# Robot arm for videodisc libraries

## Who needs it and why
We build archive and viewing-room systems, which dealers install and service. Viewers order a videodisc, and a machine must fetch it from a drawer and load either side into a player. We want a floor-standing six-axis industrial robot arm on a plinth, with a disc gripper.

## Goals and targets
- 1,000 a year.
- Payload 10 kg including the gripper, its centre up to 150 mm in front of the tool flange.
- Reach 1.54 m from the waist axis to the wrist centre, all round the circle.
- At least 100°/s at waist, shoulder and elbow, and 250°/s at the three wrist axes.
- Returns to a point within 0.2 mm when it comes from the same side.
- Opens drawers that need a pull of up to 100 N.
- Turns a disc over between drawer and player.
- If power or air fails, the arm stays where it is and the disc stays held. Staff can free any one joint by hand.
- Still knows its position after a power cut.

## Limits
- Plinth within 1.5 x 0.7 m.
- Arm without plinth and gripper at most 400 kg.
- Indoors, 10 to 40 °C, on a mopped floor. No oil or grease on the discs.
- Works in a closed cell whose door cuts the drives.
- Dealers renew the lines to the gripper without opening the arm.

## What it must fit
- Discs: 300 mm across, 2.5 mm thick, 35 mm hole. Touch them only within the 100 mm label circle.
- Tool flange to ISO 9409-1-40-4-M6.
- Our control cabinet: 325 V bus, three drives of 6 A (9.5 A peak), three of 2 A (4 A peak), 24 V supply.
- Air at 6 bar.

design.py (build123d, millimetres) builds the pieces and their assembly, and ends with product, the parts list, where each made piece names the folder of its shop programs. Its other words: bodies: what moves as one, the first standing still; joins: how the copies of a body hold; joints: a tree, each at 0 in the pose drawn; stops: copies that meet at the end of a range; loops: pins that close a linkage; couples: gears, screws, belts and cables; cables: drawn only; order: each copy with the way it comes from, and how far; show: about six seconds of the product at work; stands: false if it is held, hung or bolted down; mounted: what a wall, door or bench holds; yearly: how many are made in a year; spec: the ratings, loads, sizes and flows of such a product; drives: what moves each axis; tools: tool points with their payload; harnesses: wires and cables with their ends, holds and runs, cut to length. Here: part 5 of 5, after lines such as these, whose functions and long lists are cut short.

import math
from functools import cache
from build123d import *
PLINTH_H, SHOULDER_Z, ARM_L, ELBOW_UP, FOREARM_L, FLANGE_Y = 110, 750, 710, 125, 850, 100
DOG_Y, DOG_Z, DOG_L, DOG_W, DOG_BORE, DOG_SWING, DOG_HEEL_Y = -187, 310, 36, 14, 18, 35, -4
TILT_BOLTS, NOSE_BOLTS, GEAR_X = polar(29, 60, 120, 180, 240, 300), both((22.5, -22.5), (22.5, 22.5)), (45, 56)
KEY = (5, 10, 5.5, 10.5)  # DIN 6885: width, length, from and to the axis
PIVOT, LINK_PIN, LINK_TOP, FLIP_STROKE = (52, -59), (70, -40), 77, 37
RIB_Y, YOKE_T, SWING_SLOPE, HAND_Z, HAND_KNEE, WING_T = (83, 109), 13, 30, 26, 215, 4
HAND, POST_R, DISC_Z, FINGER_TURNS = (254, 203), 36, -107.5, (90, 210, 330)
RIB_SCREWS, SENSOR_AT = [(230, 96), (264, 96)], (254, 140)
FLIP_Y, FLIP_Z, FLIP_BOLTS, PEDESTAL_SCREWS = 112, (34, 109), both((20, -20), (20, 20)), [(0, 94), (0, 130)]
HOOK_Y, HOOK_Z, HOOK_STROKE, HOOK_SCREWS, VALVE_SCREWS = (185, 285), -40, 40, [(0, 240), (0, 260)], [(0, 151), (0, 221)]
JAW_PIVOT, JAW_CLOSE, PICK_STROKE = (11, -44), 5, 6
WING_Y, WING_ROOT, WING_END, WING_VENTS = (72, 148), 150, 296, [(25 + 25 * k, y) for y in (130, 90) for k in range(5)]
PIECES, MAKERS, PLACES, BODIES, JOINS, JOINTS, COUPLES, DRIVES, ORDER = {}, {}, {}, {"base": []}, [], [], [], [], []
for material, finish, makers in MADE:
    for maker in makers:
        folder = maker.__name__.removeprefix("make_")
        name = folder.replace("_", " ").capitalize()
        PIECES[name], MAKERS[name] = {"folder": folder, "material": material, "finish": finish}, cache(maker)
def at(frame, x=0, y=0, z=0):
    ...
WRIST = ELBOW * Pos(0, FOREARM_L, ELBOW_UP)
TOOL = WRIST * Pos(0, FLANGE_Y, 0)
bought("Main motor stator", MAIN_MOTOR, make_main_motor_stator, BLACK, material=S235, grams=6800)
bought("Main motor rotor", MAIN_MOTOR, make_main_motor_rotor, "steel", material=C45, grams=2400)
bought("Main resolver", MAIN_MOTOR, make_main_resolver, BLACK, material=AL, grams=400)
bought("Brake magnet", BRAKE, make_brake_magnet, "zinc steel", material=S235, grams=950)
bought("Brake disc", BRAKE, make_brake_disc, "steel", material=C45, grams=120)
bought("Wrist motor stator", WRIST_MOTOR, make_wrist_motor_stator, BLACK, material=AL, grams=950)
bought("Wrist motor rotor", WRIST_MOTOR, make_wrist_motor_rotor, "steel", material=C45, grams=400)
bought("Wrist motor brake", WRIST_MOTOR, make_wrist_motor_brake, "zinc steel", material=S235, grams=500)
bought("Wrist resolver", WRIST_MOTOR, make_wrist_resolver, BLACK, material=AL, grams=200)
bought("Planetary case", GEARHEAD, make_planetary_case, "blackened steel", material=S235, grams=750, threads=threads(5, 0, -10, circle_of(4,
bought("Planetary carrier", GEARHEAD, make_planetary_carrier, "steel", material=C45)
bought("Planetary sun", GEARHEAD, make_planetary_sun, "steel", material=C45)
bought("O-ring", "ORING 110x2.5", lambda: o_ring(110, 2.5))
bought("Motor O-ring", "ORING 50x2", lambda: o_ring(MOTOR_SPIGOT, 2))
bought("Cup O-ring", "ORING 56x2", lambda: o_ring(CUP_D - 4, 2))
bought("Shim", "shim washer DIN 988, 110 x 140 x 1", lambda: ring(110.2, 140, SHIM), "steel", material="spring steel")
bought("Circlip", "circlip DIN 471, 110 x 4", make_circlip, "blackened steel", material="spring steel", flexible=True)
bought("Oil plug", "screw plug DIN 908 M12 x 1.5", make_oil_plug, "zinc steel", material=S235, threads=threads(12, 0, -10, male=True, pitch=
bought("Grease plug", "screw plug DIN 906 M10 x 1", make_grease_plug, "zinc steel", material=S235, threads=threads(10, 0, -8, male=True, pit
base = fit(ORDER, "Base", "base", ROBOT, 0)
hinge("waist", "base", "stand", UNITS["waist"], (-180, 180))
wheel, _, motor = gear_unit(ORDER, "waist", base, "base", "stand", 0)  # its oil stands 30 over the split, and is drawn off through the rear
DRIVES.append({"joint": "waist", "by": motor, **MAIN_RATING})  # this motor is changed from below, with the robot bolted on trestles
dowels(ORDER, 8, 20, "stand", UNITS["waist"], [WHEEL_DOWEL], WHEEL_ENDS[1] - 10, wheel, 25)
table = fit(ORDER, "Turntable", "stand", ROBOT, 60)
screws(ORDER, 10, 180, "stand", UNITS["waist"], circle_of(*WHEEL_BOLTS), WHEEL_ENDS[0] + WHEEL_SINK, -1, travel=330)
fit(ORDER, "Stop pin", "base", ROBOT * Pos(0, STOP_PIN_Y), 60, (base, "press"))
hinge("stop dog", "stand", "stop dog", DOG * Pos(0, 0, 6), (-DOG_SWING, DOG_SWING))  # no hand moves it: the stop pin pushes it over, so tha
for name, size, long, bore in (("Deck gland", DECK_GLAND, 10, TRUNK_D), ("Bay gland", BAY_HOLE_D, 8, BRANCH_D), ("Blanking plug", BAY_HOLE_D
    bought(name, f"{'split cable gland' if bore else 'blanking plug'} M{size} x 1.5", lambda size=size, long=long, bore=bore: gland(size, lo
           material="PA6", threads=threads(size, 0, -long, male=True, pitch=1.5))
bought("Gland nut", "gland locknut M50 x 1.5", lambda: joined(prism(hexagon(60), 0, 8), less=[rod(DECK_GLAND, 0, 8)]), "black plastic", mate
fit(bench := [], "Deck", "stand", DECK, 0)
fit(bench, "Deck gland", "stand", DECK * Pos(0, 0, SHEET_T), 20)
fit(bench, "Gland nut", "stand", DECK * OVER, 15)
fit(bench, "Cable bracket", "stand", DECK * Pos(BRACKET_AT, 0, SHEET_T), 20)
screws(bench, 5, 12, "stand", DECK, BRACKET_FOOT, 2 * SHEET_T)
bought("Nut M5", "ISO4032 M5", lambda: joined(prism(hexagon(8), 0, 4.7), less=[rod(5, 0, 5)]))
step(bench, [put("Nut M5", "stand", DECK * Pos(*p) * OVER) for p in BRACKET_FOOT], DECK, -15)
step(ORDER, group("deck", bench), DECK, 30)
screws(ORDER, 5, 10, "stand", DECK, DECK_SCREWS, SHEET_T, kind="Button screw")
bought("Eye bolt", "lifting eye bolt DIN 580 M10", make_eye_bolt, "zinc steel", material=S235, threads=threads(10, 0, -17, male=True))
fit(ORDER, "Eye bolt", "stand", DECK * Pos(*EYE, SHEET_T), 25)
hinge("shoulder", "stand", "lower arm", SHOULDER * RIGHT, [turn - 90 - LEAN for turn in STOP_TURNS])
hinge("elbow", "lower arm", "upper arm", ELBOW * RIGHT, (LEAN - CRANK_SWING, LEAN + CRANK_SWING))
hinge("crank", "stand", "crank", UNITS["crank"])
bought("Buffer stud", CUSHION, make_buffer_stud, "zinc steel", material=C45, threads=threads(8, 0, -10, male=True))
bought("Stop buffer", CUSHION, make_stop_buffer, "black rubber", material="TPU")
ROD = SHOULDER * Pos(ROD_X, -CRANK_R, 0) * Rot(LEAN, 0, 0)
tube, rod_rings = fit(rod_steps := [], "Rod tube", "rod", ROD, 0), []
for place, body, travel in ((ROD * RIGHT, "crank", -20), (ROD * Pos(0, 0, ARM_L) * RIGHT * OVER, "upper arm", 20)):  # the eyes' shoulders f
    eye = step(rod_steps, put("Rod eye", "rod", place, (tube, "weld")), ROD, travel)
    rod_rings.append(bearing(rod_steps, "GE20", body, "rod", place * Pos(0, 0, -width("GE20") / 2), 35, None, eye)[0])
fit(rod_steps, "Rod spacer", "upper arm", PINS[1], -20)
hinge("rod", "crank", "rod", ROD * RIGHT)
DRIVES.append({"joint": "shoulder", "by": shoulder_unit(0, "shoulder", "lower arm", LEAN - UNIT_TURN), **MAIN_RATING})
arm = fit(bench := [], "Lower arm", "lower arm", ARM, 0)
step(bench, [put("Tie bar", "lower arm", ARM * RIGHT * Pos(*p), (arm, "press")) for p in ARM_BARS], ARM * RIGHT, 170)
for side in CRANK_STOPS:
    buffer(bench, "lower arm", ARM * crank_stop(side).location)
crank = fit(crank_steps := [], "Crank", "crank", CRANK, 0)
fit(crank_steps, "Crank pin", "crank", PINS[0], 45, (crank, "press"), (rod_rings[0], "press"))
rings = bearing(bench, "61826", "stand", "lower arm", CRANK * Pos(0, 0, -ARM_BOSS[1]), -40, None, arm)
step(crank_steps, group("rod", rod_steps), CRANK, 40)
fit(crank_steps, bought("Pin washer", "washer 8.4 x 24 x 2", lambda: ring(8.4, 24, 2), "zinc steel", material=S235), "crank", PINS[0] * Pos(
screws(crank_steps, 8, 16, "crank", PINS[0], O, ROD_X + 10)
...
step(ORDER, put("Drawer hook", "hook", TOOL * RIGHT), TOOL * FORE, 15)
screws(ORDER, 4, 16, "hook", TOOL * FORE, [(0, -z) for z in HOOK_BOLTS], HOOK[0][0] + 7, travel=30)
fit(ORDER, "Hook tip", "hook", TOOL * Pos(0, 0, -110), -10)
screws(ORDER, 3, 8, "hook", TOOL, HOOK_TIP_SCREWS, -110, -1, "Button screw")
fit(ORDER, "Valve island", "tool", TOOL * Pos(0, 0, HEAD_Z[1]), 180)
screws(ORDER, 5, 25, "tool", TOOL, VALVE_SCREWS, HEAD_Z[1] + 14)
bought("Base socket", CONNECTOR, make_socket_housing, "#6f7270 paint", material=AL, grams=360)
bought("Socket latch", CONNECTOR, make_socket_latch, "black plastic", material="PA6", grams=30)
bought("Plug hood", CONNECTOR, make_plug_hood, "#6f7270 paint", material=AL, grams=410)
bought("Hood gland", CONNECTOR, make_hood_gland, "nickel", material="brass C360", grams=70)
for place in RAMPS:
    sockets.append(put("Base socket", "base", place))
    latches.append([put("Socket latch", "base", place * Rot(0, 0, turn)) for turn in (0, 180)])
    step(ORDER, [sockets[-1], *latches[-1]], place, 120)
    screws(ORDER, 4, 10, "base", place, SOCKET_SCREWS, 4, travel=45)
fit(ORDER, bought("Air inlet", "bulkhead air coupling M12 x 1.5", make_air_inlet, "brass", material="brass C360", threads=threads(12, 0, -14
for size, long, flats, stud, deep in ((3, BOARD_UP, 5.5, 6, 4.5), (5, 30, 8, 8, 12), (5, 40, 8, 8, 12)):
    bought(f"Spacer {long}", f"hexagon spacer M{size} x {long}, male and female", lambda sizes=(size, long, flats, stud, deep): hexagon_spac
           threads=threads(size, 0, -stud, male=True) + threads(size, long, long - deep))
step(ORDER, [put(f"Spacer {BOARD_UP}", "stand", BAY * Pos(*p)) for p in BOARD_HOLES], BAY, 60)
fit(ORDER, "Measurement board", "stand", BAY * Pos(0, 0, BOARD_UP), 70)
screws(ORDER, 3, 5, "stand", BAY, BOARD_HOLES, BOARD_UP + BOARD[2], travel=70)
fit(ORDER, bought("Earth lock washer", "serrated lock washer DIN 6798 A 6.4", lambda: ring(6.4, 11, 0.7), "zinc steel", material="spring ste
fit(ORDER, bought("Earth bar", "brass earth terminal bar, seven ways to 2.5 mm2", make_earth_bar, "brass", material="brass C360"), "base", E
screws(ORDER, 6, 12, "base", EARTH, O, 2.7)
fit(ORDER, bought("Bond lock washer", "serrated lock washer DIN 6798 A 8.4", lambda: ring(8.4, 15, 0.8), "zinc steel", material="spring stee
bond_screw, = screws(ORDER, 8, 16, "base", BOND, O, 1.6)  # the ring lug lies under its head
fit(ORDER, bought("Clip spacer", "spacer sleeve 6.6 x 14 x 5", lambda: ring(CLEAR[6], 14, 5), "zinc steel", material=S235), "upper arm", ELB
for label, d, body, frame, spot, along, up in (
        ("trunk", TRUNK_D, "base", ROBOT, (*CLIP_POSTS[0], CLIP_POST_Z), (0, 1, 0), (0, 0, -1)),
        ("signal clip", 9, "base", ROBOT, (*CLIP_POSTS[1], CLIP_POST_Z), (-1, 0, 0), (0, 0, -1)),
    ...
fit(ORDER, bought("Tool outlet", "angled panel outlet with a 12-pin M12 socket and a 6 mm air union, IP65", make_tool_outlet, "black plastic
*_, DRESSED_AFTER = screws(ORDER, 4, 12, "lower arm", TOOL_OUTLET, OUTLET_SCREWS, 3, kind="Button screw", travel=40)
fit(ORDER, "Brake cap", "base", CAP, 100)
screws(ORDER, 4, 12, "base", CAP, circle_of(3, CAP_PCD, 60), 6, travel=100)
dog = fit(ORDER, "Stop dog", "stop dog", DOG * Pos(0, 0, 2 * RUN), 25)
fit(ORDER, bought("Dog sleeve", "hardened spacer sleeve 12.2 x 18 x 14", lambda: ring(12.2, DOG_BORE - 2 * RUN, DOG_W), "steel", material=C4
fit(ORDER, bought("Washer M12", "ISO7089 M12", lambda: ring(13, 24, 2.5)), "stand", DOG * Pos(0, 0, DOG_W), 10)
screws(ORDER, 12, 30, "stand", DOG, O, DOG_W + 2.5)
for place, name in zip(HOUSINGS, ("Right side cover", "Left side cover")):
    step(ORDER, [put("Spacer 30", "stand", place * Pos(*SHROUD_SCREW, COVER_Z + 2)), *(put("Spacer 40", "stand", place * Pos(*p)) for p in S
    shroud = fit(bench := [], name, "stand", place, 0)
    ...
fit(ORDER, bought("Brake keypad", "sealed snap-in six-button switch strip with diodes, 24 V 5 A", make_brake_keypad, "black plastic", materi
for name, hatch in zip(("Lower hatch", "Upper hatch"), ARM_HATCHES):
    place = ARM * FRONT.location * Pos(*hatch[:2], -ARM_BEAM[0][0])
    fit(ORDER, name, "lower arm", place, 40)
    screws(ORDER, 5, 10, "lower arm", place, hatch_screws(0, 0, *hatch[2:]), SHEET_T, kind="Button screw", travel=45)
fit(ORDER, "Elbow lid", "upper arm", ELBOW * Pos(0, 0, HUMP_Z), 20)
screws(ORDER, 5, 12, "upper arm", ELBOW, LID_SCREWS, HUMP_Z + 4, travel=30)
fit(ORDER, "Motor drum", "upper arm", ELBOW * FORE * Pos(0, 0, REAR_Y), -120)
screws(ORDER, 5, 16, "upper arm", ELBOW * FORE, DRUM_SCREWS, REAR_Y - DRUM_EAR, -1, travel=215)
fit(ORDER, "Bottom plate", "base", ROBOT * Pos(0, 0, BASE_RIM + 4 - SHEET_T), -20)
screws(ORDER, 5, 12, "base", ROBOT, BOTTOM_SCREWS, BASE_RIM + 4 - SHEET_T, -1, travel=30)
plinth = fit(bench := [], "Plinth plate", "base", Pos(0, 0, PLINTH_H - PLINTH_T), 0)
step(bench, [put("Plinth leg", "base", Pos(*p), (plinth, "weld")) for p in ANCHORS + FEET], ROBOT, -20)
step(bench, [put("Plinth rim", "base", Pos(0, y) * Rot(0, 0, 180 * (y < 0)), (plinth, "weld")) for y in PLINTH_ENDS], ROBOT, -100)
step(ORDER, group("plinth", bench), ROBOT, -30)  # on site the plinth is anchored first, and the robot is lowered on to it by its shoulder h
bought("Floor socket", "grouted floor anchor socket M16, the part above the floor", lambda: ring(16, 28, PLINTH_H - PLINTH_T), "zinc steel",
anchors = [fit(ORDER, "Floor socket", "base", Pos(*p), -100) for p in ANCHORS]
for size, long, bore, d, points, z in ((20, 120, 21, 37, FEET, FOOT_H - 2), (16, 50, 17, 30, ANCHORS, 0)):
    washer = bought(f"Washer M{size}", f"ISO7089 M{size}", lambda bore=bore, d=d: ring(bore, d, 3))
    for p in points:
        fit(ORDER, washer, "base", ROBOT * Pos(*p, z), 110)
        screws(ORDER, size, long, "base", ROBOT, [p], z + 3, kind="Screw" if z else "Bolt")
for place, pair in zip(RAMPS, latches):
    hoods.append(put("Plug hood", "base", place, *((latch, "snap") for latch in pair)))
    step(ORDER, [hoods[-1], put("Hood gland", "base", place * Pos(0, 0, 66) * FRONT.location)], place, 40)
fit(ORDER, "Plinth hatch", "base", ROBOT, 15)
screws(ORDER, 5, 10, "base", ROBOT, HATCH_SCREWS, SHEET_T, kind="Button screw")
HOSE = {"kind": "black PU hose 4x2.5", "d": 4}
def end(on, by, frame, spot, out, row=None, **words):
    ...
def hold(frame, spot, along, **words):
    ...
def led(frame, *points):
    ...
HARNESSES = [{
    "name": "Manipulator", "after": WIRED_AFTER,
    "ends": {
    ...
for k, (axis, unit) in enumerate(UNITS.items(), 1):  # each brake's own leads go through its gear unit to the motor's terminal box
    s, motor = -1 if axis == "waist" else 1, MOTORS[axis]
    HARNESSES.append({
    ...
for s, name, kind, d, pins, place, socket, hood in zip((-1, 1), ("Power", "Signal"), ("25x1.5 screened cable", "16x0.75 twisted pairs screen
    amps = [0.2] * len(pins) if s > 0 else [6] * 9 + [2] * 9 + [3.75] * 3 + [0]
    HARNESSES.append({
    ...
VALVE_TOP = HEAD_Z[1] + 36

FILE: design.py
for k, (s, name) in enumerate(((1, "Right"), (-1, "Left")), 1):
    HARNESSES.append({
        "name": f"{name} hand", "after": "Valve island-1",
        "ends": {"pick valve": end("Valve island-1", "fitting", TOOL, (s * 30, 171.5 + 10 * k, 14), (s, 0, 0)),
                 "grip valve": end("Valve island-1", "fitting", TOOL, (s * 30, 191.5 + 10 * k, 14), (s, 0, 0)),
                 "input": end("Valve island-1", "M8 3", TOOL, (s * 30, 190, -5), (s, 0, 0)),
                 "picker": end(f"Picker cylinder-{k}", "fitting", TOOL, (s * (HAND[0] - 16), HAND[1], HAND_Z + 55), (-s, 0, 0)),
                 "fingers": end(f"Finger actuator-{k}", "fitting", TOOL, (s * (HAND[0] - 17), HAND[1], -10), (-s, 0, 0)),
                 "sensor": end(f"Disc sensor-{k}", "lead", TOOL, (s * SENSOR_AT[0], SENSOR_AT[1], HAND_Z + 12), (0, 0, 1))},
        "holds": {"wing": hold(TOOL * Pos(s * HAND_KNEE, 0, HAND_Z) * Rot(0, -s * SWING_SLOPE, 0), (-s * WING_VENTS[2][0], WING_Y[1] - 5, 4.5), (s, 0, 0), tie=f"{name} wing-1")},
        "runs": [["pick valve", 205, "wing"], ["grip valve", 215, "wing"], ["input", 180, "wing"], ["wing", 150, "picker"], ["wing", 125, *led(TOOL, (s * 182, 172, 8)), "fingers"],
                 ["wing", 175, *led(TOOL, (s * 205, 141, 50), (s * 235, 140, 75)), "sensor"]],
        "cables": [{**HOSE, "from": "pick valve", "to": "picker"}, {**HOSE, "from": "grip valve", "to": "fingers"},
                   {"kind": "3x0.14 robot cable", "d": 3, "from": "input", "to": "sensor", "cores": [[net, str(n), str(n), colour, 0.03] for n, net, colour in ((1, "TOOL_24V", "brown"), (3, "TOOL_0V", "blue"), (4, f"DISC{k}", "black"))]}]})  # M8 pins, IEC 61076-2-104
    for label, long, valve, port, points in (
            ("flip", 90 if s > 0 else 40, end("Valve island-1", "fitting", TOOL, (s * 18, 161.5, VALVE_TOP), (0, 0, 1)), end("Flip cylinder-1", "fitting", TOOL, (s * 18, FLIP_Y + 27, 73 + s * 25), (0, 1, 0)), []),
            ("hook", 135 if s > 0 else 150, end("Valve island-1", "fitting", TOOL, (s * 22, 227, -6), (0, 1, 0)), end("Hook cylinder-1", "fitting", TOOL, (s * 25, 232 + s * 22, HOOK_Z), (s, 0, 0)), [(s * 45, 262, -4), (s * 68, 245 + s * 15, -22)])):
        HARNESSES.append({"name": f"{name} {label} hose", "after": "Valve island-1", "ends": {"valve": valve, "port": port}, "runs": [["valve", long, *led(TOOL, *points), "port"]], "cables": [{**HOSE, "from": "valve", "to": "port"}]})


def pose(seconds, waist=0, shoulder=0, elbow=0, roll=0, bend=0, flange=0, **tool):
    return {"move": {"waist": waist, "shoulder": shoulder, "elbow": elbow, "roll": roll, "bend": bend, "flange": flange, "flip": 0, "hook": 0, **tool}, "seconds": seconds}


def right_hand(down):
    return {"right picker": -PICK_STROKE * down, **{f"right finger {k}": -JAW_CLOSE * down for k in (1, 2, 3)}}


SHOW = [
    pose(1.6, 100, -62, 22, bend=40, hook=HOOK_STROKE),
    pose(0.7, 100, -42, -2, bend=44, hook=HOOK_STROKE, **right_hand(1)),
    pose(0.5, 100, -38, 0, bend=38, **right_hand(0)),
    pose(1.3, 10, -10, 15, 60, 20, -60, flip=-FLIP_STROKE),
    pose(1.3, -85, -55, 40, bend=15, **right_hand(0)),
    pose(1.2),
]

def copies(name):
    return [place * MAKERS[name]() for place in PLACES[name]]


if __name__ == "__main__":
    assembly = Compound(children=[
        *copies("Base"),  # Base
        *copies("Second pinion shaft"),  # Second pinion shaft
        *copies("First wheel"),  # First wheel
        *copies("Third pinion shaft"),  # Third pinion shaft
        *copies("Second wheel"),  # Second wheel
        *copies("Inner cup"),  # Inner cup
        *copies("Cup O-ring"),  # Cup O-ring
        *copies("Screw M5x25"),  # Screw M5x25
        *copies("Bearing 6204 inner ring"),  # Bearing 6204 inner ring
        *copies("Bearing 6204 outer ring"),  # Bearing 6204 outer ring
        *copies("Bearing 6205 inner ring"),  # Bearing 6205 inner ring
        *copies("Bearing 6205 outer ring"),  # Bearing 6205 outer ring
        *copies("Output wheel"),  # Output wheel
        *copies("Dowel 8x20"),  # Dowel 8x20
        *copies("Gear cover"),  # Gear cover
        *copies("Screw M8x40"),  # Screw M8x40
        *copies("Outer cup"),  # Outer cup
        *copies("Screw M5x20"),  # Screw M5x20
        *copies("Bearing 32922 inner ring"),  # Bearing 32922 inner ring
        *copies("Bearing 32922 outer ring"),  # Bearing 32922 outer ring
        *copies("Running ring"),  # Running ring
        *copies("O-ring"),  # O-ring
        *copies("Lip seal 130x150x10"),  # Lip seal 130x150x10
        *copies("Shim"),  # Shim
        *copies("Circlip"),  # Circlip
        *copies("Lip seal 15x24x7"),  # Lip seal 15x24x7
        *copies("Main motor stator"),  # Main motor stator
        *copies("Main resolver"),  # Main resolver
        *copies("Main motor rotor"),  # Main motor rotor
        *copies("Input shaft"),  # Input shaft
        *copies("Motor O-ring"),  # Motor O-ring
        *copies("Screw M8x25"),  # Screw M8x25
        *copies("Bearing 6001 inner ring"),  # Bearing 6001 inner ring
        *copies("Bearing 6001 outer ring"),  # Bearing 6001 outer ring
        *copies("Brake magnet"),  # Brake magnet
        *copies("Brake disc"),  # Brake disc
        *copies("Screw M4x40"),  # Screw M4x40
        *copies("Oil plug"),  # Oil plug
        *copies("Turntable"),  # Turntable
        *copies("Screw M10x180"),  # Screw M10x180
        *copies("Stop pin"),  # Stop pin
        *copies("Deck"),  # Deck
        *copies("Deck gland"),  # Deck gland
        *copies("Gland nut"),  # Gland nut
        *copies("Cable bracket"),  # Cable bracket
        *copies("Screw M5x12"),  # Screw M5x12
        *copies("Nut M5"),  # Nut M5
        *copies("Button screw M5x10"),  # Button screw M5x10
        *copies("Eye bolt"),  # Eye bolt
        *copies("Rod tube"),  # Rod tube
        *copies("Rod eye"),  # Rod eye
        *copies("Bearing GE20 inner ring"),  # Bearing GE20 inner ring
        *copies("Bearing GE20 outer ring"),  # Bearing GE20 outer ring
        *copies("Rod spacer"),  # Rod spacer
        *copies("Gear housing"),  # Gear housing
        *copies("Dowel 12x28"),  # Dowel 12x28
        *copies("Stop block"),  # Stop block
        *copies("Screw M10x40"),  # Screw M10x40
        *copies("Buffer stud"),  # Buffer stud
        *copies("Stop buffer"),  # Stop buffer
        *copies("Blanking plug"),  # Blanking plug
        *copies("Screw M12x45"),  # Screw M12x45
        *copies("Lower arm"),  # Lower arm
        *copies("Tie bar"),  # Tie bar
        *copies("Crank"),  # Crank
        *copies("Crank pin"),  # Crank pin
        *copies("Bearing 61826 inner ring"),  # Bearing 61826 inner ring
        *copies("Bearing 61826 outer ring"),  # Bearing 61826 outer ring
        *copies("Pin washer"),  # Pin washer
        *copies("Screw M8x16"),  # Screw M8x16
        *copies("Centring sleeve"),  # Centring sleeve
        *copies("Bearing carrier"),  # Bearing carrier
        *copies("Screw M8x35"),  # Screw M8x35
        *copies("Bay gland"),  # Bay gland
        *copies("Elbow housing"),  # Elbow housing
        *copies("Stub shaft"),  # Stub shaft
        *copies("Lip seal 38x54x5"),  # Lip seal 38x54x5
        *copies("Bearing 30206 inner ring"),  # Bearing 30206 inner ring
        *copies("Bearing 30206 outer ring"),  # Bearing 30206 outer ring
        *copies("Locknut"),  # Locknut
        *copies("Elbow cap"),  # Elbow cap
        *copies("Elbow pin"),  # Elbow pin
        *copies("Roll shaft"),  # Roll shaft
        *copies("Bearing 61820 inner ring"),  # Bearing 61820 inner ring
        *copies("Bearing 61820 outer ring"),  # Bearing 61820 outer ring
        *copies("Wave spring"),  # Wave spring
        *copies("Bearing 61818 inner ring"),  # Bearing 61818 inner ring
        *copies("Bearing 61818 outer ring"),  # Bearing 61818 outer ring
        *copies("Lip seal 110x125x12"),  # Lip seal 110x125x12
        *copies("Roll wheel"),  # Roll wheel
        *copies("Bearing 6004 inner ring"),  # Bearing 6004 inner ring
        *copies("Bearing 6004 outer ring"),  # Bearing 6004 outer ring
        *copies("Lip seal 150x170x15"),  # Lip seal 150x170x15
        *copies("Roll motor bracket"),  # Roll motor bracket
        *copies("Bearing 61904 inner ring"),  # Bearing 61904 inner ring
        *copies("Bearing 61904 outer ring"),  # Bearing 61904 outer ring
        *copies("Planetary case"),  # Planetary case
        *copies("Planetary carrier"),  # Planetary carrier
        *copies("Planetary sun"),  # Planetary sun
        *copies("Screw M5x40"),  # Screw M5x40
        *copies("Wrist motor stator"),  # Wrist motor stator
        *copies("Wrist motor brake"),  # Wrist motor brake
        *copies("Wrist resolver"),  # Wrist resolver
        *copies("Wrist motor rotor"),  # Wrist motor rotor
        *copies("Screw M4x12"),  # Screw M4x12
        *copies("Roll pinion"),  # Roll pinion
        *copies("Bracket shim"),  # Bracket shim
        *copies("Grease plug"),  # Grease plug
        *copies("Screw M6x65"),  # Screw M6x65
        *copies("Forearm"),  # Forearm
        *copies("Screw M6x25"),  # Screw M6x25
        *copies("Drive tube"),  # Drive tube
        *copies("Bronze bush"),  # Bronze bush
        *copies("Bearing plate"),  # Bearing plate
        *copies("Pinion spacer"),  # Pinion spacer
        *copies("Bend bevel pinion"),  # Bend bevel pinion
        *copies("Drive shaft"),  # Drive shaft
        *copies("Turn bevel pinion"),  # Turn bevel pinion
        *copies("Bend rear wheel"),  # Bend rear wheel
        *copies("Turn rear wheel"),  # Turn rear wheel
        *copies("Motor plate"),  # Motor plate
        *copies("Screw M5x16"),  # Screw M5x16
        *copies("Dowel 6x80"),  # Dowel 6x80
        *copies("Dowel 6x55"),  # Dowel 6x55
        *copies("Wrist fork"),  # Wrist fork
        *copies("Tilt body"),  # Tilt body
        *copies("Bearing 61814 inner ring"),  # Bearing 61814 inner ring
        *copies("Bearing 61814 outer ring"),  # Bearing 61814 outer ring
        *copies("Bend wheel"),  # Bend wheel
        *copies("Bearing 6901 inner ring"),  # Bearing 6901 inner ring
        *copies("Bearing 6901 outer ring"),  # Bearing 6901 outer ring
        *copies("Screw M5x30"),  # Screw M5x30
        *copies("Trunnion"),  # Trunnion
        *copies("Bearing 6804 inner ring"),  # Bearing 6804 inner ring
        *copies("Bearing 6804 outer ring"),  # Bearing 6804 outer ring
        *copies("Mitre shaft"),  # Mitre shaft
        *copies("Mesh shim 17"),  # Mesh shim 17
        *copies("Mitre gear"),  # Mitre gear
        *copies("Parallel key"),  # Parallel key
        *copies("Turn wheel"),  # Turn wheel
        *copies("Wide washer"),  # Wide washer
        *copies("Wrist nose"),  # Wrist nose
        *copies("Lip seal 26x42x7"),  # Lip seal 26x42x7
        *copies("Tool flange"),  # Tool flange
        *copies("Screw M4x16"),  # Screw M4x16
        *copies("Bend bevel wheel"),  # Bend bevel wheel
        *copies("Mesh shim 15"),  # Mesh shim 15
        *copies("Bearing 6002 inner ring"),  # Bearing 6002 inner ring
        *copies("Bearing 6002 outer ring"),  # Bearing 6002 outer ring
        *copies("Cross shaft"),  # Cross shaft
        *copies("Idler"),  # Idler
        *copies("Bearing 6003 inner ring"),  # Bearing 6003 inner ring
        *copies("Bearing 6003 outer ring"),  # Bearing 6003 outer ring
        *copies("Idler pin"),  # Idler pin
        *copies("Screw M6x20"),  # Screw M6x20
        *copies("Dowel 4x10"),  # Dowel 4x10
        *copies("Wrist cover"),  # Wrist cover
        *copies("Button screw M4x12"),  # Button screw M4x12
        *copies("Rear pinion"),  # Rear pinion
        *copies("Turn bevel wheel"),  # Turn bevel wheel
        *copies("Dowel 6x14"),  # Dowel 6x14
        *copies("Gripper adapter"),  # Gripper adapter
        *copies("Screw M6x16"),  # Screw M6x16
        *copies("Head plate"),  # Head plate
        *copies("Back plate"),  # Back plate
        *copies("Gusset"),  # Gusset
        *copies("Pedestal"),  # Pedestal
        *copies("Pivot yoke"),  # Pivot yoke
        *copies("Flip cylinder"),  # Flip cylinder
        *copies("Flip piston"),  # Flip piston
        *copies("Screw M5x80"),  # Screw M5x80
        *copies("Bridge"),  # Bridge
        *copies("Right wing"),  # Right wing
        *copies("Swing arm"),  # Swing arm
        *copies("Band clamp"),  # Band clamp
        *copies("Disc sensor"),  # Disc sensor
        *copies("Sensor nut"),  # Sensor nut
        *copies("Picker cylinder"),  # Picker cylinder
        *copies("Picker piston"),  # Picker piston
        *copies("Finger actuator"),  # Finger actuator
        *copies("Actuator jaw"),  # Actuator jaw
        *copies("Finger"),  # Finger
        *copies("Screw M3x8"),  # Screw M3x8
        *copies("Abutment post"),  # Abutment post
        *copies("Soft tip"),  # Soft tip
        *copies("Dowel 6x50"),  # Dowel 6x50
        *copies("Spring block"),  # Spring block
        *copies("Spring drum"),  # Spring drum
        *copies("Dowel 6x65"),  # Dowel 6x65
        *copies("Gripper link"),  # Gripper link
        *copies("Shoulder screw 6x6"),  # Shoulder screw 6x6
        *copies("Left wing"),  # Left wing
        *copies("Hook cylinder"),  # Hook cylinder
        *copies("Hook slide"),  # Hook slide
        *copies("Drawer hook"),  # Drawer hook
        *copies("Hook tip"),  # Hook tip
        *copies("Button screw M3x8"),  # Button screw M3x8
        *copies("Valve island"),  # Valve island
        *copies("Base socket"),  # Base socket
        *copies("Socket latch"),  # Socket latch
        *copies("Screw M4x10"),  # Screw M4x10
        *copies("Air inlet"),  # Air inlet
        *copies("Spacer 6"),  # Spacer 6
        *copies("Measurement board"),  # Measurement board
        *copies("Screw M3x5"),  # Screw M3x5
        *copies("Earth lock washer"),  # Earth lock washer
        *copies("Earth bar"),  # Earth bar
        *copies("Screw M6x12"),  # Screw M6x12
        *copies("Bond lock washer"),  # Bond lock washer
        *copies("Clip spacer"),  # Clip spacer
        *copies("Cable clip 18"),  # Cable clip 18
        *copies("Screw M6x10"),  # Screw M6x10
        *copies("Cable clip 9"),  # Cable clip 9
        *copies("Cable clip 16"),  # Cable clip 16
        *copies("Tool outlet"),  # Tool outlet
        *copies("Brake cap"),  # Brake cap
        *copies("Stop dog"),  # Stop dog
        *copies("Dog sleeve"),  # Dog sleeve
        *copies("Washer M12"),  # Washer M12
        *copies("Screw M12x30"),  # Screw M12x30
        *copies("Spacer 30"),  # Spacer 30
        *copies("Spacer 40"),  # Spacer 40
        *copies("Right side cover"),  # Right side cover
        *copies("Edge strip"),  # Edge strip
        *copies("Left side cover"),  # Left side cover
        *copies("Brake keypad"),  # Brake keypad
        *copies("Lower hatch"),  # Lower hatch
        *copies("Upper hatch"),  # Upper hatch
        *copies("Elbow lid"),  # Elbow lid
        *copies("Motor drum"),  # Motor drum
        *copies("Bottom plate"),  # Bottom plate
        *copies("Plinth plate"),  # Plinth plate
        *copies("Plinth leg"),  # Plinth leg
        *copies("Plinth rim"),  # Plinth rim
        *copies("Floor socket"),  # Floor socket
        *copies("Washer M20"),  # Washer M20
        *copies("Screw M20x120"),  # Screw M20x120
        *copies("Washer M16"),  # Washer M16
        *copies("Bolt M16x50"),  # Bolt M16x50
        *copies("Plug hood"),  # Plug hood
        *copies("Hood gland"),  # Hood gland
        *copies("Plinth hatch"),  # Plinth hatch
    ])

product = {
    "name": "Six-axis industrial robot with a videodisc gripper",
    "yearly": 1000,
    "pieces": PIECES,
    "bodies": BODIES,
    "joins": JOINS,
    "joints": JOINTS,
    "loops": [
        {"between": ["rod", "upper arm"], "at": at(ROD, z=ARM_L), "axis": [1, 0, 0]},
        {"between": ["mitre shaft", "turn wheel"], "at": at(WRIST, sum(GEAR_X) / 2, KEY[3] - 1), "axis": [1, 0, 0]},
        *LOOPS],
    "couples": COUPLES,
    "stops": [{"joint": "stop dog", "at": s * DOG_SWING, "between": [dog, table]} for s in (-1, 1)],
    "drives": DRIVES,
    "tools": [{"on": flange, "at": at(TOOL), "payload_kg": 10}],
    "cables": BANDS,
    "harnesses": HARNESSES,
    "order": ORDER,
    "show": SHOW,
    "stands": False,
    "mounted": anchors,  # in a closed cell, whose door cuts the drives: crank and rod have no guards of their own
    "spec": {"grams": 360000 + 131000 + 6000, "mates": [[flange, "PCD 40"]]},  # the arm, and estimates for the plinth and the gripper
}
